Hand-over after the visit to the rental firm

They hire out robot cells to body shops and machine shops, for spot welding, handling and machine tending. They want a floor-mounted six-axis industrial robot arm. With our other customers that makes 1,500 a year. It is a middle-priced product: cost matters, but a unit standing still costs them more.

What it must do:
- Carry 80 kg, with the load's centre up to 150 mm ahead of the tool face and 100 mm off its axis.
- Reach 2,230 mm from the waist axis to the wrist centre, and work all round itself: 180° both ways at the waist.
- Turn at 120°/s or more on the three main axes and 200°/s or more on the wrist.
- Come back to a taught point within ±0.1 mm.
- Weigh no more than 700 kg. Units change sites several times a year and are lifted by slings.

What it meets: tool face to ISO 9409-1 with the 100 mm circle, and our existing control cabinet, which feeds the motors at 400 V. Hirers want tool signals and two 5 bar air lines on the upper arm.

Where it works: three shifts, oil mist and weld dust, 5 to 45 °C, IP54. Hirers are not gentle. Sooner or later somebody drives the waist into the end of its travel, stretched out, at full speed and fully loaded. The castings must survive that, and the unit must be back at work within a shift. A travelling fitter must be able to change the complete cable set on site without crimping or soldering, and to find every axis's zero again after changing a motor.

We are a machine builder with foundries behind us. We have no machine that grinds gear teeth, and hand work on the assembly line is scarce.

The designer's answer:

**Loads and proportions**

1. **Reach.** The shoulder stands 320 mm ahead of the waist axis. The lower arm is 870 mm long, and the wrist centre lies 1,015 mm ahead of the elbow and 225 mm above it. Stretched: 320 + 870 + √(1015² + 225²) = 2,230 mm.

2. **The shoulder sets the limit.** The tool face is 175 mm from the wrist centre, so the load's centre can be √(325² + 100²) = 340 mm away from it. With estimated masses, the shoulder holds (80 × 2.25 + 35 × 1.91 + 25 × 1.4 + 77 × 0.95 + 115 × 0.4) × 9.81 = 3.9 kN·m. The terms are load, wrist, forearm, elbow with motors, and lower arm.

**Holding up the arm without a balancer**

3. **Ratio.** A 32 N·m motor at 80 % efficiency needs at least 3,900 / 25.6 = 152:1. At 4,000 rpm, 120°/s allows at most 200:1. A 171:1 reducer gives 32 × 171 × 0.8 = 4.4 kN·m and 140°/s; I rate the axis at 4.3 kN·m. A spring or gas balancer would relieve the motor, but it adds mass and a wearing part, and by the estimate this motor does without.

4. **Reducers.** All six are bought cycloidal units whose main bearings also carry the joint. Spur and bevel gears sit only on the motor side, where the reducer divides their play.

| Axis | Ratio | Rated, N·m | Load held, N·m | Speed, °/s |
|---|---|---|---|---|
| Waist | 3 × 40 | 2,900 | none, the axis is upright | 120, geared for 200 |
| Shoulder | 171 | 4,300 | about 3,900 | 140 |
| Elbow | 141 | 2,200 | about 1,600 | 160 |
| Wrist roll | 3 × 34 | 390 | 270 from the load | 230 |
| Wrist bend | 2.25 × 45 | 385 | 270 from the load | 230 |
| Tool | 1.67 × 41 | 240 | 80 × 9.81 × 0.1 = 78 | 350 |

**Keeping weight off the far end**

5. **Wrist motors behind the elbow.** Three 6 kg motors at the wrist would sit about 1 m further out and take 18 × 9.81 × 1 = 180 N·m, nearly half of the shoulder's reserve. Instead three concentric shafts run through the forearm. The wheels have 78, 72 and 65 teeth and grow toward the front, so each pinion passes the wheels behind its own. The controller must compensate for the coupling between the wrist axes.

6. **Metals.** Elbow housing and forearm are A356-T6; iron is 2.6 times as dense. At its slim end the forearm is a 94 mm tube with 10 mm walls. Load and wrist give about 660 N·m there, on a section modulus of 50,000 mm³: 13 MPa at rest, against 180 MPa yield; fatigue at the threaded holes has yet to be worked out. Lower arm, turret and wrist castings are ductile iron. The wrist's neck is only about 84 mm across, and aluminium would bend more than twice as far.

7. **Heat.** Over 40 K the aluminium forearm grows 0.3 mm more than the steel shafts. Each shaft is therefore located at its rear and slides in a spline at its front.

**A full circle and a crash at the waist**

8. **Sliding stop.** The turret's finger is 32 mm wide where it strikes and the horn it meets is 24 mm. With a fixed horn at 263 mm radius, 28 mm or 6° would be lost each way. So the horn belongs to a dog that slides 34 mm each way on a rod, and the stop lands about 1° past 180°.

9. **Crush tubes.** A rubber buffer's force rises all the way, so over the same stroke it would reach about twice that of a folding tube. At the 200°/s that the waist is geared for, the stretched arm with 80 kg at the tool face would bring about ½ × 900 × 3.49² = 5.5 kJ, the load's overhang 0.4 and the motor's rotor 1.0. A steel tube in each end of the dog folds over 86 mm at an estimated 52 kN, which is 4.5 kJ; with the dog's friction I expect 5.1. That is too little, even before a motor that still pushes, so the amplifier holds the waist to 120°/s and 2,900 N·m. A spent tube is renewed after one cross screw is taken out from above and the rod drawn. The rod is dragged along in a crash, so that M8 screw holds it in the cheek.

**Cables through a turning waist**

10. **One harness up the middle.** A loop outside the waist would have to follow 180° both ways, and could catch on whatever stands beside the robot. The cables rise through a tube whose end bushes leave 58 mm; the upper plugs, 28 mm at most, pass one by one. Half a metre twists by 180°, or 360° a metre, where the cables bear 400. Motor cores run loose here and get their screened jackets above. The harness is finished and tested on the bench. Clamps and boot are split, so no contact is drawn on site.

11. **Outlets.** A sheet bracket on the elbow carries three tool sockets and two air ports. At the base, three sizes of socket prevent wrong plugging. A junction board joins the encoder cables and the backup battery.

**How the pieces are made**

- **Large housings:** sand castings with about 1.5° draft and 3 mm machining stock. At 1,500 a year patterns and cores pay; welded boxes would need hand work.
- **Spur gears:** 16MnCr5, hobbed and case hardened. With no tooth grinder they are cut thin, with 0.1 module of backlash for quench growth.
- **Mitre gears:** bought ground, and set with shims.
- **Sheet brackets and covers:** laser cut, bent where needed. Only the cable saddle, eight to a robot, earns a progressive die.
- **Encoder caps:** injection moulded, with 3 mm walls.
- **Joints:** a spigot centres each drive joint, and a dowel in a radial slot clocks it.

**Order of assembly and service**

1. Stop, cable tube and waist reducer go into the base.
2. Turret, cable brackets and waist motor follow.
3. Shoulder reducer and motor, lower arm, then the elbow with its reducer and motor.
4. The forearm arrives with its shafts, then the wrist motors are fitted.
5. The wrist is shimmed on the bench and slid onto two splines.
6. Harness, boot, clamps and connector plate close the job.

Every axis has 4 mm gauge holes on both sides of its joint; with the gauge's pins in them it stands at zero.

**Check against the brief**

- **80 kg at the stated centre:** not yet shown, even for holding: by the estimate the shoulder has 9 % in hand, before the harness on the arm, which is not in the sum: 10 kg of it at 0.8 m would take 80 N·m of the 370 left. The parts must be weighed and the motor's torque confirmed at 45 °C; if it falls short, the shoulder needs a stronger drive. The reducers' tilting loads must be confirmed with their supplier.
- **Reach 2,230 mm:** met.
- **Waist 180° both ways:** met, by about 1°.
- **Speeds:** met as top speeds, lowest 120°/s on the main axes, with the waist limited as below, and 230°/s on the wrist. Lifting the full load at full stretch is to be tested: 120°/s then takes 3.9 × 2.09 / 0.8 = 10 kW from a 7.5 kW motor, which it can give only briefly; its torque curve and heating must first show whether a larger motor is needed.
- **±0.1 mm:** to be tested. The waist's spur pair alone has 0.25 mm of play at 97.5 mm radius; divided by 40, that is 0.15 mm at the stretched tool face on reversal, or 0.15 / 2 = ±0.08 mm. Repeatability is measured with each point approached from one side (ISO 9283), where play hardly counts; what the reducers add has to be measured.
- **700 kg:** met, at 620 kg.
- **Slings:** not yet met, and to be tested. The foot has four M16 eyebolt threads, but the centre of mass lies above them, so posture and sling spread must be fixed. As the unit could tip over, the lifting eyes must move up to the turret. Behind the waist axis its iron ends below the centre of mass of a folded transport posture, so the slings must enclose that point and clear the arm; where it lies has to be worked out.
- **Tool face, 400 V, signals and air:** met, with ten M8 threads on the 100 mm circle, 400 V motors, three sockets and two air ports. That the existing cabinet gives 49 A peaks and 90 V for the brakes is to be confirmed.
- **IP54:** to be tested, and only when bolted down, as the base is open underneath.
- **5 to 45 °C:** shaft growth is covered; the rest is to be tested.
- **Three shifts:** not shown; reducer and cable life must be calculated from the duty cycle.
- **Waist crash:** met for energy by the estimate, and to be tested. At 200°/s, 6.9 kJ against 5.1 would be too much, even with the drive cut at once: a motor that still pushes with 2,900 N·m adds 2,900 × 0.086 / 0.263 = 0.95 kJ, and at the reducer's peak of 7,000 N·m it would add 2.3. With the amplifier's limits of 120°/s and 2,900 N·m, which slow the work, a crash brings 6.9 × (120 / 200)² + 0.95 = 3.4 kJ, even while the motor pushes. The tubes need a crush test before release, and no unit leaves before both limits are set and tested. Whether the turret's finger and the base's cheeks bear the first fold's 70 kN must be worked out, and the change of a tube timed against the shift allowed.
- **Cable change and zeroing on site:** provided for; the time is to be tested.
- **Middle price:** not costed; that, and the hand work of shimming three mitre pairs, must be reckoned before release.

Three more weak spots stay open: unground gears will be louder, by how much is to be measured; the cable twist is at 90 % of its limit, and needs a life test; and the wrist clears its own neck by only about 2.5 mm at the ends of its bend. Both are as cast there, so their tolerances must fit that gap, or the flanks be machined.

**Open points, not yet in the model below**

- Lifting eyes on the turret: no unit leaves before they are in and tested.

design.py (build123d, millimetres) builds the pieces and their assembly, and ends with product, the parts list, where each made piece names the folder of its shop programs. Its other words: bodies: what moves as one, the first standing still; joins: how the copies of a body hold; joints: a tree, each at 0 in the pose drawn; stops: copies that meet at the end of a range; couples: gears, screws, belts and cables; order: each copy with the way it comes from, and how far; show: about six seconds of the product at work; stands: false if it is held, hung or bolted down; mounted: what a wall, door or bench holds; yearly: how many are made in a year; spec: the ratings, loads, sizes and flows of such a product; drives: what moves each axis; tools: tool points with their payload; harnesses: wires and cables with their ends, holds and runs, cut to length. Part 1 of 5:

FILE: design.py
"""Six-axis industrial arm: 80 kg payload, 2230 mm reach. It faces -x; the shoulder and elbow motors point to -y."""

import math
from functools import cache
from types import SimpleNamespace as Sizes

from build123d import *


CUT, KEEP = Mode.SUBTRACT, Mode.INTERSECT
WAYS = {"+X": (1, 0, 0), "-X": (-1, 0, 0), "+Y": (0, 1, 0), "-Y": (0, -1, 0), "+Z": (0, 0, 1), "-Z": (0, 0, -1)}


def facing(way, x=0, y=0, z=0):
    """A work plane that looks along an axis; its own x is the link's x, or its y on planes that look along x."""
    return Plane((x, y, z), WAYS["+Y" if "X" in way else "+X"], WAYS[way])


def flipped(plane):
    return Plane(plane.origin, plane.x_dir, -plane.z_dir)


def spun(plane, angle):
    return Plane(plane.location * Rot(0, 0, angle))


def shifted(plane, u, v, w=0):
    return Plane(plane.location * Pos(u, v, w))


def polar(radius, angle):
    return radius * math.cos(math.radians(angle)), radius * math.sin(math.radians(angle))


def circle_of(d, count, first=0):
    return [polar(d / 2, first + k * 360 / count) for k in range(count)]


def groups_of(d, middles, count, step):
    return [polar(d / 2, middle + (k - (count - 1) / 2) * step) for middle in middles for k in range(count)]


def corners(w, h, *radius, u=0, v=0):
    return [(u + a * w / 2, v + b * h / 2, *radius) for a, b in ((-1, -1), (1, -1), (1, 1), (-1, 1))]


def both_sides(half):
    """An outline from the half of it that lies on one side of the u axis."""
    return half + [(u, -v, *r) for u, v, *r in half[::-1]]


def clipped_square(side, diagonal, *radius):
    """A square whose corners are cut off to a width across them; equal widths give an octagon."""
    a, b = side / 2, diagonal / math.sqrt(2) - side / 2
    return both_sides([(a, b, *radius), (b, a, *radius), (-b, a, *radius), (-a, b, *radius)])


def meshed(phase, teeth, mate, toward):
    """The angle of a mating spur gear's first tooth."""
    return toward + 180 + 180 / mate - (phase - toward) * teeth / mate


def tight(d):
    """The shaft that is pressed into a ring or hub of this bore, about m5."""
    return d + (0.01 if d < 13 else 0.012 if d <= 20 else 0.015 if d <= 30 else 0.02)


def housing(bearing, play=0):
    """The bore for this bearing's outer ring, and its depth: H7 where the ring slides, M6 where it turns under its load."""
    _, outer, wide = BEARINGS[bearing]
    return outer - TURNING_SEATS.get(bearing, 0), wide + play


def seat(plane, d, depth=0, lead=0, clear=12, island=0):
    """A machined round face, ring or bore; the plane is its mouth, and the cut starts clear above it."""
    return Sizes(plane=plane, d=d, depth=depth, lead=lead, clear=clear, island=island)


def pad(plane, w, h, r=10.5, clear=12):
    """A machined flat, with the cutter's radius in its corners."""
    return Sizes(plane=plane, w=w, h=h, r=r, clear=clear)


def bolting(link, planes, spots, m, length, grip, through=0, head="ISO4762", thread=0, washer=None, way=0, body=None):
    """Screws on a link: the joint faces, the places on each, and the thickness that they clamp. way: a grease way behind the thread."""
    pitch = THREADS[m][0]
    thread = thread or through or math.ceil(length - grip + 2 * pitch)
    return Sizes(link=link, planes=planes if isinstance(planes, list) else [planes], spots=spots, m=m, length=length, grip=grip, head=head,
                 pitch=pitch, core=THREADS[m][1], thread=thread, drilled=through or way or math.ceil(thread + 2.5 * pitch), through=through, washer=washer,
                 sink=washer[1] + 1.5 if washer else THREADS[m][5], body=body or link)


def pin_hole(link, plane, spots, d, deep=0):
    """Reamed holes or milled slots, H7; the plane is their mouth. A dowel twice as long as thick goes half into one."""
    return Sizes(link=link, planes=[plane], spots=spots, d=d, deep=deep or d + 0.5)


def hole_and_slot(h):
    """Of two dowels the first enters a reamed hole, and the second a slot that points at it."""
    (u, v), (far_u, far_v) = h.spots
    return [pin_hole(h.link, shifted(h.planes[0], u, v), [spot], h.d, h.deep) for spot in ((0, 0), (far_u - u, far_v - v))]


def radial(plane, angle, r, z):
    """A work plane that looks outward from the normal of this one."""
    return Plane(spun(plane, angle).location * facing("+X", r, 0, z).location)


# Standards. Thread: pitch, tap drill, clearance hole, head, key, counterbore
THREADS = {3: (0.5, 2.5, 3.4, 5.5, 2.5, 6.5), 4: (0.7, 3.3, 4.5, 7, 3, 8), 5: (0.8, 4.2, 5.5, 8.5, 4, 10), 6: (1, 5, 6.6, 10, 5, 11),
           8: (1.25, 6.8, 9, 13, 6, 14), 10: (1.5, 8.5, 11, 16, 8, 17.5), 12: (1.75, 10.2, 13.5, 18, 10, 20), 16: (2, 14, 17.5, 24, 14, 26),
           20: (2.5, 17.5, 24, 30, 17, 40)}
HEADLESS, WIDE_WASHER, HARD_WASHER = "ISO4026", (5.3, 15, 1.2), (8.4, 16, 1.6)
BUTTON_HEADS = {5: (9.5, 2.75, 3), 6: (10.5, 3.3, 4)}
BEARINGS = {"6818": (90, 115, 13), "6811": (55, 72, 9), "6910": (50, 72, 12), "6909": (45, 68, 12), "6008": (40, 68, 15), "6006": (30, 55, 13), "6005": (25, 47, 12),
            "6202": (15, 35, 11), "6002": (15, 32, 9), "6001": (12, 28, 8), "3204": (20, 47, 20.6)}
SEALED_BEARINGS = ("6910", "6909", "6008", "6006", "6202", "6002")  # those on the forearm's axis have rubbing seals
TURNING_SEATS = {"6006": 0.015, "6202": 0.012, "6002": 0.012}  # how tight: between two shafts both rings turn, so both are pressed, with C3 clearance
NEEDLE_CUP, CUP_SEAT = (17, 23, 12), 22.98
CIRCLIPS = {"Quill": Sizes(bore=72, groove=75, t=2.5, slot=2.65, wide=6.4), "Side": Sizes(bore=47, groove=49.5, t=1.75, slot=1.85, wide=4.4)}  # DIN 472
SEALS = {"Tube seal": (75, 95, 8), "Forearm seal": (50, 65, 8), "Rear seal": (50, 62, 7), "Shaft seal": (30, 37, 4), "Adapter seal": (30, 40, 7), "Swing seal": (60, 70, 7)}
# Parallel keys to DIN 6885, in keyways JS9: width, height, length, depth in the shaft, depth in the hub
KEYS = {name: Sizes(w=w, h=h, length=length, shaft=shaft, hub=hub) for name, (w, h, length, shaft, hub) in {
    "main": (10, 8, 45, 5, 3.3), "wrist": (6, 6, 28, 3.5, 2.8), "sun": (12, 8, 18, 5, 3.3),
    "tube": (6, 4, 16, 2.5, 1.7), "small": (5, 5, 14, 3, 2.3)}.items()}
STOCK, DRAFT = 3, 1.5  # machining stock and draft of the castings
# Diameter, depth and tip of the counterdrilling that hides a holding screw while a casting is milled, in iron and in the forearm's flange
TOOLING_SINK, FOREARM_SINK = (16, 6, 10.8), (13, 4, 7.9)
PILOT_PLAY, LEAD = 0.06, 0.5  # on the diameter of a spigot; a small lead-in
REAMING, PIN_GRIP = 0.2, 0.02  # on the diameter: what a reamer takes, and how tight a dowel is pressed
SLOT_TRAVEL = 2  # a dowel's slot is so much longer than wide
EDGE_BREAK = 0.3  # on the open cut edges of pieces that are not tumbled

SHOULDER_X, SHOULDER_Z, ARM_LENGTH, ELBOW_OFFSET, FOREARM_LENGTH, HAND_LENGTH = -320, 450, 870, 225, 1015, 175
LEAN, RISE = 16, 20
STAND = Pos(0, 0, 27)  # the sole; the anchor screws reach this deep into the floor plate
ARM = STAND * Pos(SHOULDER_X, 0, SHOULDER_Z) * Rot(0, LEAN, 0)
ELBOW = ARM * Pos(0, 0, ARM_LENGTH) * Rot(0, RISE - LEAN, 0)
WRIST = ELBOW * Pos(-FOREARM_LENGTH, 0, ELBOW_OFFSET)
LINKS = {"base": STAND, "turret": STAND, "arm": ARM, "elbow": ELBOW, "wrist": WRIST, "swing": WRIST, "flange": WRIST}
OWN = Plane.XY

# Base
FOOT = Sizes(high=43, seat=40, half=[(-236, 85, 60), (-256, 125, 30), (-256, 198, 12), (-228, 226, 12), (296, 226, 12)],
             dip=[(-125, 50), (-75, 31, 60), (75, 31, 60), (125, 50)], bolts=[*corners(444, 330), *corners(344, 400)], eyes=both_sides([(-226, 201), (208, 204)]), eye_seat=36)
GUSSET = Sizes(angle=143.5, w=20, foot=254, top=(200, 72))
DRUM = Sizes(r=213, top=190, wall=18, web=(110, 128), blend=12)
SIDE_PAD = Sizes(w=256, far_w=170, y=227, top=147, window=(170, 70), z=58, cover=(244, 132, 3), cover_z=74)
TUNNEL = Sizes(w=264, top=105, wall=13)
BOX = Sizes(front=286, shoulder=142, ridge=335, top=198, rear=378, w=424, wall=12, rim=18, window=(356, 150), z=99, plate=(408, 188, 4), band=(342, 2.5))
GASKET = Sizes(free=4, set=2.7, spacer=(6.2, 8))  # foam, squeezed by a third
# The waist's stop: the dog carries a steel tube in each end, which lands on a cheek, folds over 86 at about 52 kN (70 at the first fold) and is then renewed.
# With the dog's friction that is 5.1 kJ; the stretched arm with 80 kg brings 3.4 kJ with its motor still pushing, as the amplifier limits the waist (see DRIVES)
WAIST_STOP = Sizes(x=263, z=131, floor=106, gap=352, cheek=(54, 42, 152), ledge=243, rod=(28, 424), play=0.05, dog=(42, 46, 151), horn=(24, 171, 6.5),
                   tube=(29.7, 33.7, 123), socket=(33.6, 4), screw=194)
ROD_TOP = WAIST_STOP.z + WAIST_STOP.rod[0] / 2
CLAMP_TONGUE = Sizes(x=115, z=66, t=6, w=84, nose=18, top=114, screws=(25, 98.5))  # the harness is clamped on it outside the base

# Turret
DISC = Sizes(r=210, under=256, rim=293, top=300, boss=(66, 320), collar=(48, 338), room=(104, 289))
PEDESTAL = Sizes(x=130, top=380, plate=20, bore=78, side=[(82, 280), (80, 322, 8), (57, 330, 10), (57, 354, 6), (76, 362)])
RING = Sizes(r=180, near=68, far=115, motor=40, web=58, relief=112)
CUP = Sizes(r=(150, 141), bore=(130.5, 133), mouth=-128, rim=[(-50, 240), (-128, 282, 10), (-128, 325, 40), (-42, 410, 90), (-34, 500, 200), (-52, 640)])
NECK = [(-345, 312), (-300, 262, 30), (-120, 262), (-120, 296), (-150, 325, 40), (-174, 430), (-335, 430)]
NECK_ROOM = Sizes(side=[(-274, 278), (-274, 308, 8), (-228, 334, 60), (-192, 374, 6), (-182, 330, 20), (-182, 278, 8)], window=(-225, 42, 56, 36),
                  end=[(-70, 278, 10), (-108, 296, 6), (-108, 320, 10), (-40, 384), (62, 384), (62, 278, 4)])
NICHE = Sizes(x=-166, w=128, floor=302, seat=296, blend=8)  # room for the waist's front screws
FINGER = [(-319, 276), (-289, 240, 30), (-288, 170, 3), (-295, 166, 3), (-295, 155, 3), (-255, 155, 8), (-250, 240, 24), (-215, 268)]
FINGER_FLANK = [(16, 150), (16, 172), (30, 228), (30, 280)]  # half its width at each height
SHOULDER_STOPS = Sizes(far=129, r=(140, 220), deep=40, forward=157, back=92)  # the pads land 2 degrees past the limits

# Lower arm. Rows: height, half width, near face, far face
ARM_ROWS = [(40, 138, 135, 236), (200, 120, 134, 243), (385, 108, 113, 236), (560, 102, 95, 216), (700, 98, 78, 190), (790, 96, 73, 170), (880, 94, 73, 156)]
ARM_WALL, ARM_EDGE = 10, 19
HUB = Sizes(r=162, near=146, face=162, far=246, edge=20, room=121, floor=190, relief=185, cover=274, screws=260)
HEAD = Sizes(r=108, face=67, far=166, edge=8, room=84, floor=95, cover=198, screws=186)
ARM_EYE = Sizes(z=385, d=74)
ARM_LUG = Sizes(x=(-40, 2), z=(186, 230), near=92, pad=(111, 205))
ARM_PAD = Sizes(x=-112, y=166, z=312, w=44, h=60)
ELBOW_BLOCK = Sizes(x=(-24, 32), z=(636, 694), near=-6, pad=(26, 672), blend=130)
BUMPER = Sizes(w=34, h=36, t=14)  # 90 Shore A; it gives 8 before the screws' heads are reached
COVER_SHEET = 2

# Elbow housing and forearm, from the elbow axis
ELBOW_DRUM = Sizes(r=148, near=-56, far=35, motor=-36, seat=20, mouth=121, flat=(-8, 123))
BARREL = Sizes(r=117, front=-215, rear=-25, block=-100, wall=24, pilot=176, spigot=175.75, lobe_end=-126, pocket=(28, 9))  # the spigot guides the forearm onto the dowels that place it
MOTOR_BLOCK = [(-122, -98, 14), (-10, -98, 6), (4, -66, 6), (136, -58, 14), (136, 58, 14), (16, 146, 14), (-92, 143, 14), (-122, 10, 60)]
ELBOW_NECK = [(-212, 150), (-212, 98), (-232, 32, 14), (-160, -12, 60), (-125, -60), (-60, 0), (-60, 150)]
# Two flat faces land on the elbow's pads 2 degrees past the limits
ELBOW_STOP = Sizes(far=45, back=114, horn=[(0, 130), (0, 221, 4), (15, 221, 6), (66, 100)], down=80, chin=[(0, 160), (0, 220, 3), (-40, 216), (-8, 172)])
ELBOW_NECK_Y = (-60, 34)
# The motor block stands on the drum with blended webs: outline, near and far face
ELBOW_WEBS = [([(-100, 105), (-22, 105), (-22, 175), (-100, 175)], -54, -38), ([(-100, 105), (-8, 105), (-8, 119), (-22, 123, 5), (-22, 175), (-100, 175)], -38, -8),
              ([(-100, 105), (-6, 105), (-6, 145), (-22, 148, 10), (-22, 180), (-100, 180)], -8, 32)]
ELBOW_ROOMS = Sizes(gears=[(-106, -82, 10), (-24, -82, 6), (-8, -50), (120, -42, 10), (120, 50, 10), (11, 130, 10), (-79, 127, 10), (-106, 8, 40)],
                    neck=[(-197, 104, 10), (-215, 40, 6), (-158, 5, 10), (-140, 6, 4), (-122, 68, 40), (-98, 96, 10), (-98, 126, 12), (-172, 126, 6)],
                    window=[(-193, 92, 8), (-208, 42, 8), (-162, 14, 6), (-150, 40), (-128, 92, 8)])
FOREARM = Sizes(flange=25, nose=(134, 45), cone=(88, 54, 305), tube=47, flare=664, end=(705, 720, 87), wall=10, throat=28, sump=15, bosses=(372, 546), boss=(40, 26, 70))

# Wrist, from the wrist centre
ADAPTER = Sizes(d=(168, 154), shoulder=(14, 24), high=40, skirt=3, spigot=(72, 6), bore=33, seal=11, room=(58, 22))
WRIST_NECK = Sizes(r=(42, 54), flare=(112, 165), flange=(193, 205, 76), behind=(116, 6), bore=(25, 76), way=68.5)
WRIST_HEAD = Sizes(r=45, flange=(54, -48, -32), back=43, boss=63, bore=68, floor=28)
SEAL_SLEEVE = Sizes(seat=tight(BEARINGS["6811"][0]), play=0.04, start=WRIST_HEAD.back + 1, long=10.5, lead=(0.6, 1.2))  # the swing seal's track, and the swing bearing's shoulder
# The flanks run from the shoulders to the tail. At the ends of the bend they clear the neck by 2.5, as both are left as cast
SWING = Sizes(face=-115, plate=15, side=130, across=170, cheek=(-66, -51, 84), far=46, shoulder=-100.5, tail=(-51, 24), slot=78, counter=-88, chamber=43.5)
GEAR_CASE = Sizes(half=[(54, 54, 53), (-30, 54, 150), (-114, 35, 6)], plate=18, cover=30, room=17.5, edge=4, dowel=(8, 32))  # far side
SIDE_SHAFT = Sizes(steps=[(14, 16, 33), (29, 33, 36), (25, 36, 48), (22, 48, 64), (15, 64, 81.5), (12, 81.5, 89.5)], inner=36, gear=64, outer=81.5)
# The cross shaft runs in the wrist body alone, in one double-row bearing, so that the swing housing does not tilt it
CROSS_SHAFT = Sizes(steps=[*SIDE_SHAFT.steps[:2], (20, 36, 63), (15, 63, 79)])
CROSS_SPACER = (20.1, 26, 7.4)
IDLER = Sizes(pin=(12, 40), start=46.5, spacers=(2, 1.2), spacer=(12.1, 15))  # it turns on two bearings, with 0.3 of end float
# The wrist carries its own input gears: J5's on a quill, J6's on a spindle inside that. Steps: diameter, from, to
QUILL = Sizes(steps=[(32, 34, 53), (40, 53, 69), (46, 69, 178), (56, 178, 184), (50, 184, 196)], bore=20, relief=(28, 2), neck=54, fixed=184, end=196)
SPINDLE = Sizes(steps=[(14, 16, 33), (17, 33, 185), (15, 185, 194)], fixed=185, end=216)
COUPLING, SLEEVE = Sizes(d=54, t=12, spigot=1.9, screws=41), Sizes(d=18, long=27)
WRIST_COVER = Sizes(d=156, t=9, spigot=2, pilot=44)
FLANGE = Sizes(d=125, t=18, skirt=2, recess=(63, 6), circle=100, pin=8, depth=13)  # ISO 9409-1-100

SPUR_BACKLASH = 0.1  # of a mesh, in modules
CENTRE_GEAR = Sizes(module=2.5, teeth=78, width=20, bore=100, z=266)
WAIST_PINION = Sizes(module=2.5, teeth=26, width=22, hub=52, length=109, keyed=54, recess=42)
WRIST_CENTRES, WRIST_MODULE = 78, 1.5
# The wheels grow toward the front, so that each pinion passes those behind its own.
WRIST_WHEELS = {axis: Sizes(module=WRIST_MODULE, teeth=teeth, width=14) for axis, teeth in (("J4", 78), ("J5", 72), ("J6", 65))}
WRIST_PINIONS = {axis: Sizes(module=WRIST_MODULE, teeth=round(2 * WRIST_CENTRES / WRIST_MODULE) - wheel.teeth, width=wheel.width, hub=34, keyed=36, recess=26)
                 for axis, wheel in WRIST_WHEELS.items()}
# Each wrist drive: its motor's angle round the forearm, the wheel's rear face, bore, hub diameter and length, and the bearing in it for the next shaft
WRIST_DRIVES = {"J4": Sizes(angle=0, x=-100, bore=45, hub=66, length=32, screw=(6, 10), bearing="6006"),
                "J5": Sizes(angle=120, x=-71, bore=30, hub=40, length=29, screw=(4, 5), bearing="6202"),
                "J6": Sizes(angle=215, x=-52, bore=15, hub=24, length=19, bearing=None)}
SIDE_GEAR = Sizes(module=2, teeth=18, width=16, bore=15)
IDLER_GEAR = Sizes(module=2, teeth=26, width=16, bore=27.98)
# Bought mitre gears, case hardened and ground; their zerol teeth are drawn straight
BEND_BEVEL = Sizes(module=2.5, teeth=24, face=10, bore=32, hub=46, shoulder=35, toe=26, end=52, key="tube", shim=45, screw_at=41.5)
TWIST_BEVEL = Sizes(module=2, teeth=20, face=9, bore=14, hub=26, shoulder=23, toe=15, end=32, key="small", shim=20)
# Hardened rings with sharp bores. J5's and J6's lie on their shafts' low steps and give the inner rings the shoulders that these ask, 34.6 and 19.2.
SUPPORT_RINGS = {"J4": (45.1, 52, 2), "J5": (30.05, 36, 2), "J6": (15.05, 21, 1.5)}
BACKLASH, BEVEL_SHIM = 0.05, 1  # backlash of the splines and the ground mitre pairs; a shim pack behind each mitre gear sets it
TOOTH = (1, 1.2)  # addendum and dedendum of the bevel teeth, in modules
# The concentric shafts: outside, bore, rear end, front end, diameter and length of the rear seat, of the front end and of the mouth that clears the next shaft's ring
# Each is located at the rear only. Its front end slides in a spline, as the aluminium forearm grows 0.3 more than it does over 40 K.
# The J6 shaft whirls at 4100 rpm and turns at 2400.
SHAFTS = {"J4": Sizes(d=50, bore=35, rear=-114, front=-752, seat=(45, 32), nose=(50, 60), mouth=(37.6, 1.8), key_at=10, key="tube"),
          "J5": Sizes(d=32, bore=20, rear=-83, front=-818, seat=(30, 32), nose=(30, 78), mouth=(22.4, 1.2), key_at=9, key="tube"),
          "J6": Sizes(d=17, bore=0, rear=-53, front=-796, seat=(15, 30.5), nose=(17, 30), key_at=9.5, key="small")}
SPLINES = {"J4": Sizes(module=1, teeth=46, width=20), "J5": Sizes(module=1, teeth=26, width=12), "J6": Sizes(module=0.8, teeth=16, width=12)}
RELIEF, RAMP = 10, 4  # behind each spline: the hob's run-out, and the cone that leads a seal's lip on

# Servo motors: flange, width across its corners, plate, pilot, bolt circle, body, shaft
MAIN_MOTOR = Sizes(side=174, across=226, plate=18, pilot=(114.3, 4), circle=200, m=12, length=205, shaft=(32, 58), collar=(40, 6), key="main", screw=10,
                   room=158, rotor=88, stack=(40, 141), brake=(150, 180), bearing=(40, 80, 18), seal=(55, 7), encoder=(76, 40), ring=(126, 3), plug=28, kg=27,
                   name="AC servo motor 400 V 7.5 kW at 4000 rpm, 32 N m at stall, with shaft seal, 90 V brake and absolute encoder")
WRIST_MOTOR = Sizes(side=100, across=132, plate=10, pilot=(80, 3), circle=115, m=8, length=140, shaft=(19, 40), collar=(25, 5), key="wrist", screw=6,
                    room=90, rotor=48, stack=(24, 92), brake=(104, 124), bearing=(25, 47, 12), seal=(35, 7), encoder=(84, 30), ring=(89, 2), plug=21, kg=6,
                    name="AC servo motor 400 V 1.5 kW at 4000 rpm, 4.8 N m at stall, with shaft seal, 90 V brake and absolute encoder")
SOCKET = Sizes(high=20, mouth=24, encoder=18)
MOTOR_FIT = 0.01  # the shafts are k6, in bores ground H6
COLLAR_PLAY = 0.04
# End washers: hole, outside, thickness. Tempered, and thick enough to bridge their gears' bores under the screws' full 45, 16 and 11 kN
END_WASHERS = {"main": (11, 40, 8), "wrist": (6.6, 24, 5), "gear": (5.5, 20, 4)}
END_GAP = 1  # a shaft ends so far short of its gear's face
CAP = Sizes(wall=3, blend=1.5, skirt=18, dome=(54, 44, 55), nose=(52, 100, 42), circle=152, crown=(30, 0), duct=(26, 30))

# Cycloidal reducers, from the case's mounting face toward the output
REDUCERS = {
    "J1": Sizes(flange=410, plate=50, body=368, back=45, front=62, hub=356, out=72, bore=100, race=14, deep=36, cranks=210, ratio=40, rated=3200, kg=72),
    "J2": Sizes(flange=346, plate=16, body=292, back=30, front=45, hub=256, out=50, bore=48, race=14, deep=27, cranks=144, ratio=171, rated=4400, kg=41),
    "J3": Sizes(flange=270, plate=16, body=224, back=32, front=45, hub=192, out=50, bore=48, race=14, deep=27, cranks=108, ratio=141, rated=2200, kg=24),
    "J4": Sizes(flange=176, plate=45, body=136, back=8, front=45, hub=124, out=50, bore=58, race=8, ratio=34, rated=450, kg=7),
    "J5": Sizes(flange=166, plate=46, body=128, back=0, front=56, hub=104, out=64, bore=48, race=8, ratio=45, rated=450, kg=7),
    "J6": Sizes(flange=122, plate=32, body=116, back=-2, front=38, hub=116, out=42, bore=28, race=8, ratio=41, rated=250, kg=4.4)}
J6_SPIGOT = (52, 3)
# O-rings in the reducers' faces, inside the screw circles (J1's lies outside, and a bead of flange sealant goes round each screw): middle diameter and cord
CARRIER_RINGS = {"J1": (348, 3), "J2": (70, 3), "J3": (70, 3), "J4": (68, 2), "J5": (73.5, 1.5), "J6": (50, 2)}
BACK_RINGS = {"J5": (124.5, 1.5), "J6": (81.5, 1.5)}
CORNER_RING = Sizes(cord=1.5, chamfer=2.1)  # an O-ring in the chamfer round a spigot
CRANK = Sizes(journal=22, cam=34)
SUN = Sizes(bore=80, shoulder=289)
TUBE = Sizes(d=75, bore=66, flange=(124, 8), spigot=(84, 6), top=326, track=(298, 318))  # the seal's track is hardened and plunge ground
TUBE_BUSH = Sizes(bore=58, d=71, lip=4, long=10)  # the harness bears on its round mouth

SHOULDER = facing("+Y", SHOULDER_X, 0, SHOULDER_Z)
CROSS = facing("+Y")
ARM_TOP = facing("+Y", z=ARM_LENGTH)
AHEAD = facing("-X", z=ELBOW_OFFSET)
NECK_PLANE = facing("+X")
BEND_PLANES = [NECK_PLANE, flipped(spun(CROSS, 180 / BEND_BEVEL.teeth))]
COUNTER, MIDDLE = facing("+Y", SWING.counter), facing("+Y", SWING.counter / 2)
REDUCER_SEATS = {"J1": ("base", OWN.offset(DRUM.top)), "J2": ("turret", SHOULDER.offset(RING.far)), "J3": ("elbow", CROSS.offset(ELBOW_DRUM.seat)),
                 "J4": ("elbow", AHEAD.offset(FOREARM.end[1])), "J5": ("swing", CROSS.offset(SWING.cheek[0] - REDUCERS["J5"].plate)),
                 "J6": ("swing", facing("-X", SWING.face))}
OUTPUTS = {"J1": ("turret", OWN.offset(DRUM.top + REDUCERS["J1"].out)), "J2": ("arm", CROSS.offset(RING.far + REDUCERS["J2"].out)),
           "J3": ("arm", ARM_TOP.offset(ELBOW_DRUM.seat + REDUCERS["J3"].out)), "J4": ("wrist", facing("-X", WRIST_NECK.flange[1] + ADAPTER.high)),
           "J5": ("wrist", CROSS.offset(WRIST_HEAD.flange[1])), "J6": ("flange", facing("-X", FLANGE.t - HAND_LENGTH))}
CASE, OUT = ({axis: plane for axis, (_, plane) in table.items()} for table in (REDUCER_SEATS, OUTPUTS))
# Each motor: link, seat (z along the shaft, x toward the sockets), angles of its power and encoder sockets
MOTORS = {"J1": Sizes(link="turret", plane=spun(facing("-Z", PEDESTAL.x, 0, PEDESTAL.top), 180), kind=MAIN_MOTOR, sockets=(90, 120)),
          "J2": Sizes(link="turret", plane=SHOULDER.offset(RING.motor), kind=MAIN_MOTOR, sockets=(0, 0)),
          "J3": Sizes(link="elbow", plane=CROSS.offset(ELBOW_DRUM.motor), kind=MAIN_MOTOR, sockets=(0, 0)),
          **{axis: Sizes(link="elbow", plane=spun(shifted(AHEAD, *polar(WRIST_CENTRES, -WRIST_DRIVES[axis].angle), -BARREL.rear), turn), kind=WRIST_MOTOR, sockets=sockets)
             for axis, turn, sockets in (("J4", -90, (45, 35)), ("J5", 180, (230, 215)), ("J6", 180, (120, 145)))}}
MAIN_AXES, WRIST_AXES = ("J1", "J2", "J3"), ("J4", "J5", "J6")

# Harness supports and connectors
SADDLE = Sizes(inside=38, w=20, t=2, foot=40, screws=64, squeeze=0.4, lip=3)
MAST = Sizes(x=-30, t=8, bend=2, y=(-82, 112), eave=-60, narrow=8, foot=(80, 112, 62), window=532, clamps=550, shoulder=578, top=655, roof=62, tie=(-79, 563))
TIE_HOLE = Sizes(d=8, bridge=10)  # for a cable tie, and from its middle to that of the bridge beside it
OUTRIGGER = Sizes(z=293, t=6, edge=[(-34, 172, 6), (-34, 203, 6), (0, 203, 6), (0, 240, 30), (-72, 318, 10), (-112, 318, 6), (-112, 166, 10), (-100, 156, 6)],
                  screws=[(-48, 184), (-92, 170)], tie=(-23, 214))
OUTLET = Sizes(y=-215, t=4, front=-250, high=(50, 118), foot=-172, slope=((-246, 34), 190, 45), deep=104, pitch=60, ports=[(-166, 20), (-124, -14)], tie=(-95, -52),
               rear=[(-92, -80, 8), (-92, 40, 8), (-160, 78, 8), (-222, 78, 8), (-222, 118)])
PANEL = facing("+X", BOX.rear + GASKET.set + BOX.plate[2], 0, BOX.z)
HOODS = {size: Sizes(base=(holes + 10, 43), holes=(holes, 32), window=(holes - 18, 35), high=28) for size, holes in (("6B", 70), ("10B", 83), ("24B", 130))}  # Han B housings
PANEL_HOODS = {"Power": ("24B", (-40, -47)), "Signal": ("10B", (80, 46)), "User": ("6B", (-45, 12))}  # three sizes, so that no plug fits the wrong socket
PANEL_PORTS, PORT = [(-145, -55), (-145, -22)], Sizes(d=14, hex=19, nut=5, long=16, head=8, pipe=(13.157, 1.337))  # M14x1 outside, G1/4 inside
BATTERY = Sizes(at=(-135, 36), side=60, flange=78, holes=68, inside=26, outside=30, cell=(26, 50))
BOARD = Sizes(at=(85, -27), w=90, h=80, t=1.6, holes=(80, 70), post=8)
EARTH_AT, STANDOFF, INSERT, INLET = (155, -50), 4.2, 14, 8
OUTLET_FACE = Plane((OUTLET.slope[0][0], OUTLET.y, OUTLET.slope[0][1]), (0, 1, 0), (-1, 0, -1))
OUTLET_HOODS = [shifted(OUTLET_FACE, OUTLET.deep / 2 + 4, OUTLET.slope[1] / 2 + k * OUTLET.pitch) for k in (-1, 0, 1)]
BUSHES = {"Large": 26, "Small": 24}
# The boot closes the waist's bore. It is split down one side: wrapped round the laid harness, cemented along the seam and clipped on the turret's collar
BOOT = Sizes(wall=2.5, cuff=14, stretch=0.3, top=MAST.clamps - 16, neck=10, seam=1, clip=(9, 0.7))
# Each clamp: link, the face it stands on (the bundle runs along its y), the bore of its bush
CLAMPS = {"base": ("base", spun(facing("-Z", CLAMP_TONGUE.x, 0, CLAMP_TONGUE.z), 90), BUSHES["Large"]),
          "rise": ("turret", facing("-X", MAST.x, -20, MAST.clamps), BUSHES["Large"]), "fall": ("turret", facing("-X", MAST.x, 72, MAST.clamps), BUSHES["Small"]),
          "shoulder": ("turret", spun(facing("+Z", -95, 276, OUTRIGGER.z + OUTRIGGER.t), 90), BUSHES["Small"]),
          "arm low": ("arm", facing("+Y", 0, 253, 300), BUSHES["Small"]), "arm high": ("arm", facing("+Y", 0, 219, 590), BUSHES["Small"]),
          "elbow far": ("elbow", facing("+Y", -152, 170, ELBOW_OFFSET), BUSHES["Small"]), "elbow near": ("elbow", facing("-Y", -152, -119, ELBOW_OFFSET + 8), BUSHES["Small"])}
FEET = [(-SADDLE.screws / 2, 0), (SADDLE.screws / 2, 0)]
BUMPERS = [facing(way, x, *ARM_LUG.pad) for way, x in zip(("-X", "+X"), ARM_LUG.x)] + \
          [facing(way, x, *ELBOW_BLOCK.pad) for way, x in zip(("-X", "+X"), ELBOW_BLOCK.x)]
SIDE_FACE = facing("-Y", 0, -SIDE_PAD.y, SIDE_PAD.cover_z)
GEAR_PLATE = CROSS.offset(SWING.far)


def clamp_faces(*names):
    return [CLAMPS[name][1] for name in names]


def motor_bolting(*axes, length, through=0):
    kind = MOTORS[axes[0]].kind
    return bolting(MOTORS[axes[0]].link, [flipped(MOTORS[axis].plane) for axis in axes], circle_of(kind.circle, 4, 45), kind.m, length, kind.plate, through)


def hub_screw(axis):
    w = WRIST_DRIVES[axis]
    wall, plane = (w.hub - w.bore) / 2, facing("-Y", w.x - (WRIST_WHEELS[axis].width + w.length) / 2, -w.hub / 2, ELBOW_OFFSET)
    return bolting("elbow", plane, [(0, 0)], *w.screw, w.screw[1] - wall, wall + 1, HEADLESS, body=f"{axis} shaft")


def gear_clamp(link, body, *ends):
    """A screw in each of these shaft ends draws a gear against its shoulder, through an end washer."""
    return bolting(link, list(ends), [(0, 0)], 5, 16, END_GAP + END_WASHERS["gear"][2], body=body)


def mitre_screw(plane, body):
    """A set screw in the hub of the large mitre gear on this plane, square to its key."""
    g = BEND_BEVEL
    return bolting("wrist", radial(plane, 90, g.hub / 2, g.screw_at), [(0, 0)], 6, 6, 6 - (g.hub - g.bore) / 2, (g.hub - g.bore) / 2 + 1, HEADLESS, body=body)


def retainers(axis):
    """Three screws whose wide washers keep the bearing in this wheel."""
    w = WRIST_DRIVES[axis]
    return bolting("elbow", flipped(AHEAD.offset(-w.x)), circle_of(BEARINGS[w.bearing][1] + 11, 3), 5, 8, 0, head="ISO7380", thread=9, washer=WIDE_WASHER, body=f"{axis} shaft")


TOE = TWIST_BEVEL.toe + END_GAP
GEAR_CLAMPS = {"Wheel end screw": gear_clamp("elbow", "J6 shaft", flipped(AHEAD.offset(-SHAFTS["J6"].rear))), "Spindle end screw": gear_clamp("wrist", "J6 shaft", flipped(NECK_PLANE.offset(TOE))),
               "Cross end screw": gear_clamp("wrist", "J6 cross shaft", flipped(CROSS.offset(TOE)), CROSS.offset(CROSS_SHAFT.steps[-1][2])),
               "Counter end screw": gear_clamp("swing", "J6 countershaft", flipped(COUNTER.offset(TOE))), "Input end screw": gear_clamp("swing", "J6 input", facing("+X", SWING.counter - TOE))}
# Cap screws are class 12.9. On and in aluminium they are tightened as 8.8: M8 to 23, M10 to 45, M12 to 78 N m.
# All screws go in with thread locker, which also seals the plugs and the holes that open into a gear room.
SCREWS = {
    "Anchor screw": bolting("base", OWN, FOOT.bolts, 20, 70, FOOT.seat + 3),
    "Tube screw": bolting("base", OWN.offset(DRUM.web[1]), circle_of(106, 4, 45), 6, 16, TUBE.flange[1]),
    "Side cover screw": bolting("base", SIDE_FACE, corners(216, 108), 6, 16, GASKET.set + SIDE_PAD.cover[2], head="ISO7380"),
    "Panel screw": bolting("base", facing("+X", BOX.rear, 0, BOX.z), [*corners(384, 172), *corners(128, 172)], 6, 16, GASKET.set + BOX.plate[2]),
    **{f"{word} hood screw": bolting("base", shifted(PANEL, *spot), corners(*HOODS[size].holes), 4, 8, 4, BOX.plate[2])
       for word, (size, spot) in zip(("Large", "Medium", "Small"), PANEL_HOODS.values())},
    "Battery screw": bolting("base", shifted(PANEL, *BATTERY.at), corners(BATTERY.holes, BATTERY.holes), 4, 8, 4, BOX.plate[2]),
    "Board screw": bolting("base", flipped(shifted(PANEL, *BOARD.at, -BOARD.post)), corners(*BOARD.holes), 3, 6, BOARD.t),
    "Earth screw": bolting("base", flipped(shifted(PANEL, *EARTH_AT, -BOX.plate[2])), [(0, 0)], 6, 12, 1.6, BOX.plate[2]),
    "Base earth screw": bolting("base", facing("+X", BOX.front + BOX.wall, 155, 90), [(0, 0)], 6, 8, 1.6, thread=8),  # blind, in the ledge under the stop's way
    # The dog drags its rod along in a crash, so this screw passes the far cheek's top and is threaded into the rod
    "Rod screw": bolting("base", facing("+Z", WAIST_STOP.x, WAIST_STOP.screw, ROD_TOP), [(0, 0)], 8, 20, WAIST_STOP.cheek[2] - ROD_TOP, washer=HARD_WASHER),
    "Base drain plug": bolting("base", facing("+Y", 0, SIDE_PAD.y - 1, 135), [(0, 0)], 10, 10, -1, head=HEADLESS, way=60),
    "Tongue screw": bolting("base", facing("+X", BOX.front + BOX.wall, 0, CLAMP_TONGUE.screws[1]), circle_of(2 * CLAMP_TONGUE.screws[0], 2), 6, 20, CLAMP_TONGUE.t),
    "Base clamp screw": bolting("base", clamp_faces("base"), FEET, 6, 8, SADDLE.t, CLAMP_TONGUE.t),
    "J1 case screw": bolting("base", CASE["J1"], circle_of(390, 16, 11.25), 12, 70, REDUCERS["J1"].plate),
    "J1 carrier screw": bolting("turret", OUT["J1"], groups_of(300, (82, -82), 7, 12), 16, 45, 19),
    "J1 front screw": bolting("turret", OUT["J1"], groups_of(300, (180,), 4, 12), 16, 60, NICHE.seat - OUT["J1"].origin.Z),
    "J1 motor screw": motor_bolting("J1", length=35, through=PEDESTAL.plate + 4),
    "Mast screw": bolting("turret", OWN.offset(DISC.top), [(MAST.x + 32, 96), (MAST.x + 50, 96)], 8, 16, MAST.t, DISC.top - DISC.room[1]),
    "Outrigger screw": bolting("turret", OWN.offset(OUTRIGGER.z), OUTRIGGER.screws, 8, 16, OUTRIGGER.t),
    "Turret clamp screw": bolting("turret", clamp_faces("rise", "fall", "shoulder"), FEET, 6, 8, SADDLE.t, MAST.t),
    "Turret grease plug": bolting("turret", [facing("-Y", 104, -82, 313), facing("-Y", SHOULDER_X, RING.motor, SHOULDER_Z + 101)], [(0, 0)], 10, 12, 0),
    "J2 case screw": bolting("turret", CASE["J2"], circle_of(324, 16), 12, 45, REDUCERS["J2"].plate, thread=RING.far - RING.near + 4),
    "J2 motor screw": motor_bolting("J2", length=35, through=RING.web + 6 - RING.motor),
    "J2 carrier screw": bolting("arm", OUT["J2"], groups_of(210, (60, 180, 300), 6, 14), 12, 45, 25),
    "J3 carrier screw": bolting("arm", OUT["J3"], groups_of(144, (60, 180, 300), 4, 20), 12, 45, 25),
    "Hub cover screw": bolting("arm", CROSS.offset(HUB.far), circle_of(HUB.screws, 6), 5, 10, COVER_SHEET, head="ISO7380"),
    "Head cover screw": bolting("arm", ARM_TOP.offset(HEAD.far), circle_of(HEAD.screws, 6), 5, 10, COVER_SHEET, head="ISO7380"),
    "Arm clamp screw": bolting("arm", clamp_faces("arm low", "arm high"), FEET, 6, 12, SADDLE.t),
    "Arm grease plug": bolting("arm", [CROSS.offset(HUB.floor + STOCK), ARM_TOP.offset(HEAD.floor + STOCK)], [(-14, 0), (14, 0)], 10, 12, 0, 28),
    "Bumper screw": bolting("arm", BUMPERS, [(0, -10), (0, 10)], 5, 12, 3, head="ISO7380"),
    "J3 case screw": bolting("elbow", CASE["J3"], circle_of(248, 16, 11.25), 10, 35, REDUCERS["J3"].plate),
    "J3 motor screw": motor_bolting("J3", length=40, through=23),
    "Wrist motor screw": motor_bolting(*WRIST_AXES, length=22),
    "Forearm screw": bolting("elbow", AHEAD.offset(-BARREL.front), circle_of(204, 12, 15), 10, 35, 15),
    "Elbow clamp screw": bolting("elbow", clamp_faces("elbow far", "elbow near"), FEET, 6, 12, SADDLE.t),
    "Elbow grease plug": bolting("elbow", facing("-Y", -75, -101, ELBOW_OFFSET + 84), [(0, 0)], 10, 12, 0, 15),
    "Elbow drain plug": bolting("elbow", facing("-Y", -75, MOTOR_BLOCK[0][0], ELBOW_OFFSET - 74), [(0, 0)], 10, 10, -1, head=HEADLESS, way=23),
    "Forearm grease plug": bolting("elbow", facing("-Y", -652, -50, ELBOW_OFFSET + 8), [(0, 0)], 8, 10, 0, 18),
    "J4 grease plug": bolting("elbow", radial(CASE["J4"], 180, FOREARM.end[2], -10), [(0, 0)], 6, 8, 0, 20, HEADLESS),
    "Outlet screw": bolting("elbow", facing("-Y", 0, ELBOW_NECK_Y[0], 0), [(-200, 104), (-183, 90)], 8, 16, OUTLET.t),
    "Outlet hood screw": bolting("elbow", OUTLET_HOODS, corners(*HOODS["6B"].holes), 4, 8, 4, OUTLET.t),
    "Outlet side screw": bolting("elbow", facing("-Y", 0, OUTLET.y), [(-232, 79), (-166, 69), (-100, 12), (-113, -78)], 5, 6, 0, OUTLET.t, "ISO7380"),  # for the user's clips
    "Outlet front screw": bolting("elbow", facing("-X", OUTLET.front, 0, OUTLET.high[0] + 7), [(-129, 0), (-198, 0)], 5, 6, 0, OUTLET.t, "ISO7380"),
    "Roll retainer screw": bolting("elbow", flipped(AHEAD.offset(FOREARM.nose[0])), circle_of(79, 3), 5, 10, 0, head="ISO7380", washer=WIDE_WASHER),
    "J4 retainer screw": retainers("J4"),
    "J5 retainer screw": retainers("J5"),
    "J4 hub screw": hub_screw("J4"),
    "J5 hub screw": hub_screw("J5"),
    "J4 case screw": bolting("elbow", CASE["J4"], circle_of(156, 12, 15), 8, 50, 36, FOREARM.end[1] - FOREARM.end[0] + 10),
    "J4 carrier screw": bolting("wrist", OUT["J4"], circle_of(98, 12), 8, 45, 28, washer=HARD_WASHER),
    "Adapter grease plug": bolting("wrist", [radial(OUT["J4"], angle, ADAPTER.d[0] / 2, 7) for angle in (15, 195)], [(0, 0)], 6, 8, 0, head=HEADLESS, way=70),
    "Wrist screw": bolting("wrist", OUT["J4"].offset(ADAPTER.high), groups_of(132, (45, 135, 225, 315), 5, 14), 8, 25, 12),
    "Coupling screw": bolting("wrist", NECK_PLANE.offset(QUILL.end), circle_of(COUPLING.screws, 6), 4, 20, COUPLING.t, body="J5 shaft"),
    "Quill hub screw": mitre_screw(BEND_PLANES[0], "J5 shaft"),
    "Input hub screw": mitre_screw(BEND_PLANES[1], "J5 input"),
    **GEAR_CLAMPS,
    "J5 carrier screw": bolting("wrist", flipped(OUT["J5"]), circle_of(86, 12, 15), 8, 60, 48),
    "J5 case screw": bolting("swing", facing("-Y", 0, SWING.cheek[0]), circle_of(143, 16, 11.25), 6, 45, 36, thread=18),
    "Wrist cover screw": bolting("swing", flipped(CASE["J5"]), circle_of(141, 8), 5, 12, 4),
    "Wrist grease plug": bolting("swing", flipped(CASE["J5"]).offset(WRIST_COVER.t), [(0, 0)], 6, 8, 0, WRIST_COVER.t + WRIST_COVER.spigot),
    "Gear case screw": bolting("swing", GEAR_PLATE, both_sides([(-106, 27), (-85, 31)]), 5, 45, 34),
    "Gear cover screw": bolting("swing", GEAR_PLATE.offset(GEAR_CASE.plate), both_sides([(-42, 43), (2, 44), (39, 20)]), 5, 20, 11),
    "Gear cover plug": bolting("swing", GEAR_PLATE.offset(GEAR_CASE.plate + GEAR_CASE.cover), [(SWING.counter / 2, 20)], 6, 8, 0, GEAR_CASE.cover - GEAR_CASE.room, HEADLESS),
    "Swing grease plug": bolting("swing", facing("+Z", SWING.face + 8, 0, SWING.side / 2 + 1), [(0, 0)], 6, 8, -0.5, head=HEADLESS, way=42),
    "J6 case screw": bolting("swing", CASE["J6"], corners(102, 102), 10, 35, 21, thread=SWING.plate + 6),
    "Flange screw": bolting("flange", OUT["J6"], circle_of(77, 12, 15), 6, 20, 11),
    "Flange grease plug": bolting("flange", OUT["J6"].offset(FLANGE.t - FLANGE.recess[1]), [(0, 0)], 6, 8, -0.5, FLANGE.t - FLANGE.recess[1], HEADLESS),
}
FLANGE_THREADS = bolting("flange", OWN.offset(FLANGE.t), [p for k, p in enumerate(circle_of(FLANGE.circle, 12, 90)) if k % 6], 8, FLANGE.depth, 0, FLANGE.t)
FLANGE_PINS = circle_of(FLANGE.circle, 2, 90)
EQUIPMENT_THREADS = bolting("elbow", [facing("+Z", -s, 0, ELBOW_OFFSET + FOREARM.boss[2]) for s in FOREARM.bosses], [(-11, 0), (11, 0)], 8, 12, 0)
ELBOW_THREADS = bolting("elbow", facing("+Z", -196, 0, ELBOW_OFFSET + 146), [(0, -30), (0, 30)], 10, 16, 0)
DOWEL_HOLES = pin_hole("elbow", AHEAD.offset(-BARREL.front), circle_of(204, 2, 90), 8, 9)
DOWEL = Sizes(d=DOWEL_HOLES.d, hole=7.97, long=32, planes=[shifted(AHEAD, *spot, -BARREL.front) for spot in DOWEL_HOLES.spots])  # they place the forearm's wheels against the pinions
FOREARM_HOLE, FOREARM_SLOT = hole_and_slot(DOWEL_HOLES)
EYE_THREADS = bolting("base", OWN.offset(FOOT.seat), FOOT.eyes, 16, 24, 0)  # for four DIN 580 eyebolts, 500 kg each on slanting slings
# Threads for the user's dress pack and stops
SPARE_THREADS = {"base": bolting("base", facing("+Z", BOX.rear - BOX.rim / 2 - 2, 0, BOX.top), [(0, y) for y in (-162, 0, 162)], 8, 8, 0),
                 "turret": bolting("turret", flipped(SHOULDER.offset(RING.near)), groups_of(324, (123.75,), 4, 45), 6, 10, 0),
                 "arm": bolting("arm", facing("-Y", 0, 135), [(60, 201), (87, 195)], 10, 10, 0, ARM_WALL + 2),
                 "elbow": bolting("elbow", radial(AHEAD, 169, BARREL.r, 174), [(0, 0)], 6, 10, 0),
                 "motor block": bolting("elbow", facing("-Y", -86, MOTOR_BLOCK[0][0], ELBOW_OFFSET + 14), [(0, 0)], 8, 5, 0),
                 "wrist": bolting("wrist", [radial(OUT["J4"], middle + side, ADAPTER.d[1] / 2, 30) for middle in (90, 180, 270) for side in (-7, 7)], [(0, 0)], 5, 6, 0)}
# J3's grease goes in through a nipple on the drum's edge, behind the reducer, and out at the plugs in the lower arm.
NIPPLE_THREAD = bolting("elbow", Plane(radial(CROSS, 155, ELBOW_DRUM.r - 4.5, ELBOW_DRUM.near + 3).location * Rot(45, 0, 0)), [(0, 0)], 8, 6, 0, way=60)
# The wrist gears' grease goes in low on the far side, and out at the plug high on the near side, which is left open until the pressure has gone
GEAR_NIPPLE_THREAD = bolting("elbow", facing("+Y", -100, MOTOR_BLOCK[3][0], ELBOW_OFFSET - 26), [(0, 0)], NIPPLE_THREAD.m, NIPPLE_THREAD.length, 0, way=20)
# A spigot centres each bolted joint of the drive, and a dowel clocks it. The dowel is pressed into the reducer or the adapter, and slides in one of these slots,
# which points at the axis, so that its distance from the spigot is free
CLOCKING = {**{f"{axis} case": pin_hole(REDUCER_SEATS[axis][0], SCREWS[f"{axis} case screw"].planes[0], [spot], d) for axis, spot, d in (
                ("J1", (0, 195), 12), ("J2", polar(162, 11.25), 12), ("J3", (124, 0), 12), ("J4", (0, 78), 8), ("J5", (0, 72), 8), ("J6", (-56, -30), 8))},
            **{f"{axis} carrier": pin_hole(OUTPUTS[axis][0], flipped(OUT[axis]), [spot], d) for axis, spot, d in (
                ("J1", polar(150, 140), 12), ("J2", (105, 0), 12), ("J3", (80, 0), 12), ("J4", polar(49, 45), 8), ("J5", (-45, 0), 6), ("J6", (38.5, 0), 6))},
            "adapter": pin_hole("wrist", facing("+X", WRIST_NECK.flange[1]), [(66, 0)], 8)}
PUSH_FIT = "J6 carrier"  # its case shuts its back to an anvil, so this dowel is pushed in by hand, and the tool flange shuts it in
CASE_PINS = pin_hole("swing", GEAR_PLATE, both_sides([(-96, 32)]), 6, GEAR_CASE.dowel[0] + 0.5)  # through the gear plate, into housing and cover
CASE_HOLE, CASE_SLOT = hole_and_slot(CASE_PINS)
SOLE_PINS = pin_hole("base", facing("-Z"), both_sides([(268, 195)]), 12)  # they place the robot on its floor plate

# Mastering: an axis is at zero when the two pins of its gauge enter the holes on both sides of the joint
GAUGE_PIN = (4, 6)
GAUGE_HOLES = {"Base": [radial(OWN, 90, DRUM.r - 3, 178)], "Turret": [radial(OWN, 90, DISC.r, 266), radial(SHOULDER, -11.25, RING.r, 92)],
               "Lower arm": [radial(CROSS, -11.25, HUB.r, 200), radial(ARM_TOP, 0, HEAD.r, 116)], "Elbow housing": [radial(CROSS, 0, ELBOW_DRUM.r, 5)],
               "Forearm": [radial(CASE["J4"], 0, FOREARM.end[2], -6)], "Wrist adapter": [radial(OWN, 0, ADAPTER.d[0] / 2, 7)],
               "Wrist body": [radial(CROSS, -90, WRIST_HEAD.flange[0], -41)], "Tool flange": [radial(OWN, -90, FLANGE.d / 2, 9)],
               "Swing housing": [radial(CROSS, -90, SWING.cheek[2], -55), facing("+Z", SWING.face + 8, 24, SWING.side / 2 + 0.5)]}
# Grease ways behind the turret's plugs: plane, length
GREASE_WAYS = list(zip(SCREWS["Turret grease plug"].planes, (66, 26)))


def motor_seats(axis, face):
    plane, kind = flipped(MOTORS[axis].plane), MOTORS[axis].kind
    return {**({f"{axis} motor face": seat(plane, face)} if face else {}), f"{axis} motor pilot": seat(plane, kind.pilot[0], kind.pilot[1] + 1, 1)}


def clamp_pads(*names):
    return {f"{name} clamp pad": pad(CLAMPS[name][1], 100, 100 if name == "elbow far" else 44) for name in names}


# What is machined on each casting
BASE_CUTS = {
    "sole": pad(facing("-Z", 65), 700, 520), "reducer face": seat(CASE["J1"], 430), "reducer bore": seat(CASE["J1"], REDUCERS["J1"].body, REDUCERS["J1"].back + 1, 1),
    "tube face": seat(OWN.offset(DRUM.web[1]), 140), "tube bore": seat(OWN.offset(DRUM.web[1]), TUBE.spigot[0], TUBE.spigot[1] + 1, CORNER_RING.chamfer),
    **{f"anchor seat {k + 1}": seat(shifted(OWN, *spot, FOOT.seat), THREADS[20][5]) for k, spot in enumerate(FOOT.bolts)},
    **{f"eyebolt seat {k + 1}": seat(shifted(OWN, *spot, FOOT.seat), FOOT.eye_seat) for k, spot in enumerate(FOOT.eyes)},
    "stop way": pad(facing("+Z", WAIST_STOP.x - 4, 0, WAIST_STOP.floor), 60, WAIST_STOP.gap, 8.5, 48)}
TURRET_CUTS = {
    "underside": seat(facing("-Z", z=DISC.under), 2 * DISC.r + 34, clear=20), "carrier seat": seat(facing("-Z", z=DISC.under), REDUCERS["J1"].hub, OUT["J1"].origin.Z - DISC.under, 1),
    "bearing seat": seat(facing("-Z", z=SUN.shoulder), *housing("6818", 1), LEAD, 4),
    "bearing relief": seat(facing("-Z", z=SUN.shoulder), 106, BEARINGS["6818"][2] + 2, 0, 4),
    "seal seat": seat(facing("-Z", z=SUN.shoulder + BEARINGS["6818"][2] + 2), SEALS["Tube seal"][1], SEALS["Tube seal"][2] + 1, LEAD, 4),
    **motor_seats("J1", 250), **motor_seats("J2", 227),
    "mast pad": pad(facing("+Z", MAST.x + 29, 96, DISC.top), 82, 46, clear=20), "outrigger pad": pad(facing("+Z", -77, 186, OUTRIGGER.z), 102, 76, clear=20),
    "ring face": seat(CASE["J2"], 2 * RING.r + 4, clear=20), "reducer bore": seat(CASE["J2"], REDUCERS["J2"].body, REDUCERS["J2"].back + 1, 1),
    "plug seat": seat(SCREWS["Turret grease plug"].planes[0], 20)}
ARM_CUTS = {
    "hub rim": seat(facing("-Y", 0, HUB.near), 2 * HUB.relief - 4, clear=16), "hub skirt": seat(facing("-Y", 0, HUB.near), REDUCERS["J2"].body + 6, HUB.face - HUB.near),
    "J2 carrier seat": seat(facing("-Y", 0, HUB.face), REDUCERS["J2"].hub, 3, LEAD), "head face": seat(facing("-Y", 0, HEAD.face, ARM_LENGTH), 230),
    "J3 carrier seat": seat(facing("-Y", 0, HEAD.face, ARM_LENGTH), REDUCERS["J3"].hub, 3, LEAD),
    "hub cover face": seat(CROSS.offset(HUB.far), 310), "hub floor": seat(CROSS.offset(HUB.floor), 2 * HUB.room - 8, island=186),
    "head cover face": seat(ARM_TOP.offset(HEAD.far), HEAD.cover + 16, clear=16), "head floor": seat(ARM_TOP.offset(HEAD.floor), 2 * HEAD.room - 3, island=120),
    **clamp_pads("arm low", "arm high")}
ELBOW_CUTS = {
    "flange seat": seat(CROSS.offset(ELBOW_DRUM.far), REDUCERS["J3"].flange + 4, ELBOW_DRUM.far - ELBOW_DRUM.seat, 0, 14),
    "reducer bore": seat(CASE["J3"], REDUCERS["J3"].body, REDUCERS["J3"].back - 3, 1), **motor_seats("J3", 234),
    "forearm face": seat(AHEAD.offset(-BARREL.front), 2 * BARREL.r + 8, clear=26), "forearm pilot": seat(AHEAD.offset(-BARREL.front), BARREL.pilot, 12, CORNER_RING.chamfer),
    "motor face": pad(facing("+X", BARREL.rear, 7, ELBOW_OFFSET + 46), 290, 216), "motor face foot": pad(facing("+X", BARREL.rear, -84, ELBOW_OFFSET - 75), 150, 50, 24.9),
    **motor_seats("J4", 0), **motor_seats("J5", 0), **motor_seats("J6", 0), **clamp_pads("elbow far", "elbow near"),
    "equipment pad": pad(ELBOW_THREADS.planes[0], 50, 120), "outlet pad": pad(facing("-Y", -200, ELBOW_NECK_Y[0], 82), 76, 80), "plug seat": seat(SCREWS["Elbow grease plug"].planes[0], 20)}
FOREARM_CUTS = {
    "nose": seat(flipped(AHEAD.offset(FOREARM.nose[0])), 104), "bearing seat": seat(flipped(AHEAD.offset(FOREARM.nose[0])), *housing("6909"), LEAD),
    "rear seal seat": seat(flipped(AHEAD.offset(FOREARM.nose[0] + BEARINGS["6909"][2])), SEALS["Rear seal"][1], SEALS["Rear seal"][2] + 3, LEAD, 1),
    "reducer face": seat(CASE["J4"], 184), "reducer bore": seat(CASE["J4"], REDUCERS["J4"].body, FOREARM.sump, 1),
    "seal seat": seat(CASE["J4"].offset(-FOREARM.sump), SEALS["Forearm seal"][1], SEALS["Forearm seal"][2] + 1, LEAD),
    **{f"equipment pad {k + 1}": pad(plane, 70, 60) for k, plane in enumerate(EQUIPMENT_THREADS.planes)}, "plug seat": seat(SCREWS["Forearm grease plug"].planes[0], 20)}
WRIST_CUTS = {
    "flange face": seat(facing("+X", WRIST_NECK.flange[1]), 164),
    "pilot": seat(facing("+X", WRIST_NECK.flange[1]), ADAPTER.spigot[0], WRIST_NECK.flange[1] - QUILL.fixed, CORNER_RING.chamfer),
    "way": seat(facing("+X", QUILL.fixed), WRIST_NECK.way, 14), "bearing seat": seat(facing("+X", WRIST_NECK.bore[1]), housing("6008")[0], WRIST_NECK.bore[1] - WRIST_NECK.bore[0]),
    "carrier face": seat(flipped(OUT["J5"]), 118), "gear bore": seat(flipped(OUT["J5"]), WRIST_HEAD.bore, 30, LEAD),
    "boss face": seat(CROSS.offset(WRIST_HEAD.boss), 70, clear=32), "side bearing seat": seat(CROSS.offset(WRIST_HEAD.boss), housing("3204")[0], WRIST_HEAD.boss - SIDE_SHAFT.inner, LEAD),
    "side bore": seat(CROSS.offset(SIDE_SHAFT.inner), SWING.chamber, 14, 0, 1)}
SWING_CUTS = {
    "cheek face": pad(facing("-Y", -18, SWING.cheek[0]), 230, 196), "cheek bore": seat(facing("-Y", 0, SWING.cheek[0]), REDUCERS["J5"].body, 12, 1),
    "front face": seat(CASE["J6"], 200), "front pilot": seat(CASE["J6"], J6_SPIGOT[0], 24, LEAD),
    "plate seat": pad(shifted(GEAR_PLATE, -72, 0), 54, 150, clear=24), "plate slot": pad(shifted(GEAR_PLATE, -105, 0), 60, SWING.slot + 6, clear=24),
    "bearing seat": seat(COUNTER.offset(SWING.far), housing("6005")[0], SWING.far - SIDE_SHAFT.inner, LEAD, 1), "chamber": seat(COUNTER.offset(SIDE_SHAFT.inner), SWING.chamber, 32, 0, 1)}
CIRCLIP_PLANES = {"Quill": facing("+X", QUILL.end), "Side": CROSS.offset(SIDE_SHAFT.inner + BEARINGS["3204"][2])}


# Features. Each works on the part that is being built.
def outline(points):
    """A face inside corners (u, v) or (u, v, radius)."""
    spots, ends = [Vector(p[0], p[1]) for p in points], []
    for k, point in enumerate(points):
        here, radius = spots[k], point[2] if len(point) > 2 else 0
        back, on = (spots[k - 1] - here).normalized(), (spots[(k + 1) % len(spots)] - here).normalized()
        half = math.radians(back.get_angle(on)) / 2
        ends.append([here + back * (radius / math.tan(half)), here + (back + on).normalized() * (radius / math.sin(half) - radius),
                     here + on * (radius / math.tan(half))] if radius else [here])
    edges = []
    for end, following in zip(ends, ends[1:] + ends[:1]):
        edges += [Edge.make_three_point_arc(*end)] if len(end) > 1 else []
        edges.append(Edge.make_line(end[-1], following[0]))
    face = Face(Wire(edges))
    return face if face.normal_at().Z > 0 else outline(points[::-1])


def turned(plane, points, mode=Mode.ADD):
    """Revolves corners (r, z) about the plane's normal."""
    revolve(Plane(plane.origin, plane.x_dir, -plane.y_dir) * outline(points), Axis(plane.origin, plane.z_dir), mode=mode)


def slab(plane, points, start, end, mode=Mode.ADD, taper=0):
    extrude(plane.offset(start) * outline(points), end - start, taper=taper, mode=mode)


def rod(plane, d, start, end, mode=Mode.ADD, spots=((0, 0),)):
    extrude([Face(Wire.make_circle(d / 2, shifted(plane, u, v, start))) for u, v in spots], end - start, dir=plane.z_dir, mode=mode)


def ring(plane, bore, d, start, end, mode=Mode.ADD):
    turned(plane, [(bore / 2, start), (d / 2, start), (d / 2, end), (bore / 2, end)], mode)


def places(b):
    return [plane.location * Pos(u, v) for plane in b.planes for u, v in b.spots]


def sunk(profile, locations):
    """Holes of one section (r, z)."""
    with BuildPart(mode=Mode.PRIVATE) as tool:
        turned(OWN, profile)
    with Locations(*locations):
        add(tool.part, mode=CUT)


def drilled(d, depth, locations, point=140):
    sunk([(0, 0), (d / 2, 0), (d / 2, -depth), (0, -depth - d / 2 / math.tan(math.radians(point / 2)))], locations)


def counterdrilled(locations, sink=TOOLING_SINK):
    d, deep, tip = sink
    sunk([(0, 0), (d / 2, 0), (d / 2, -deep), (0, -tip)], locations)
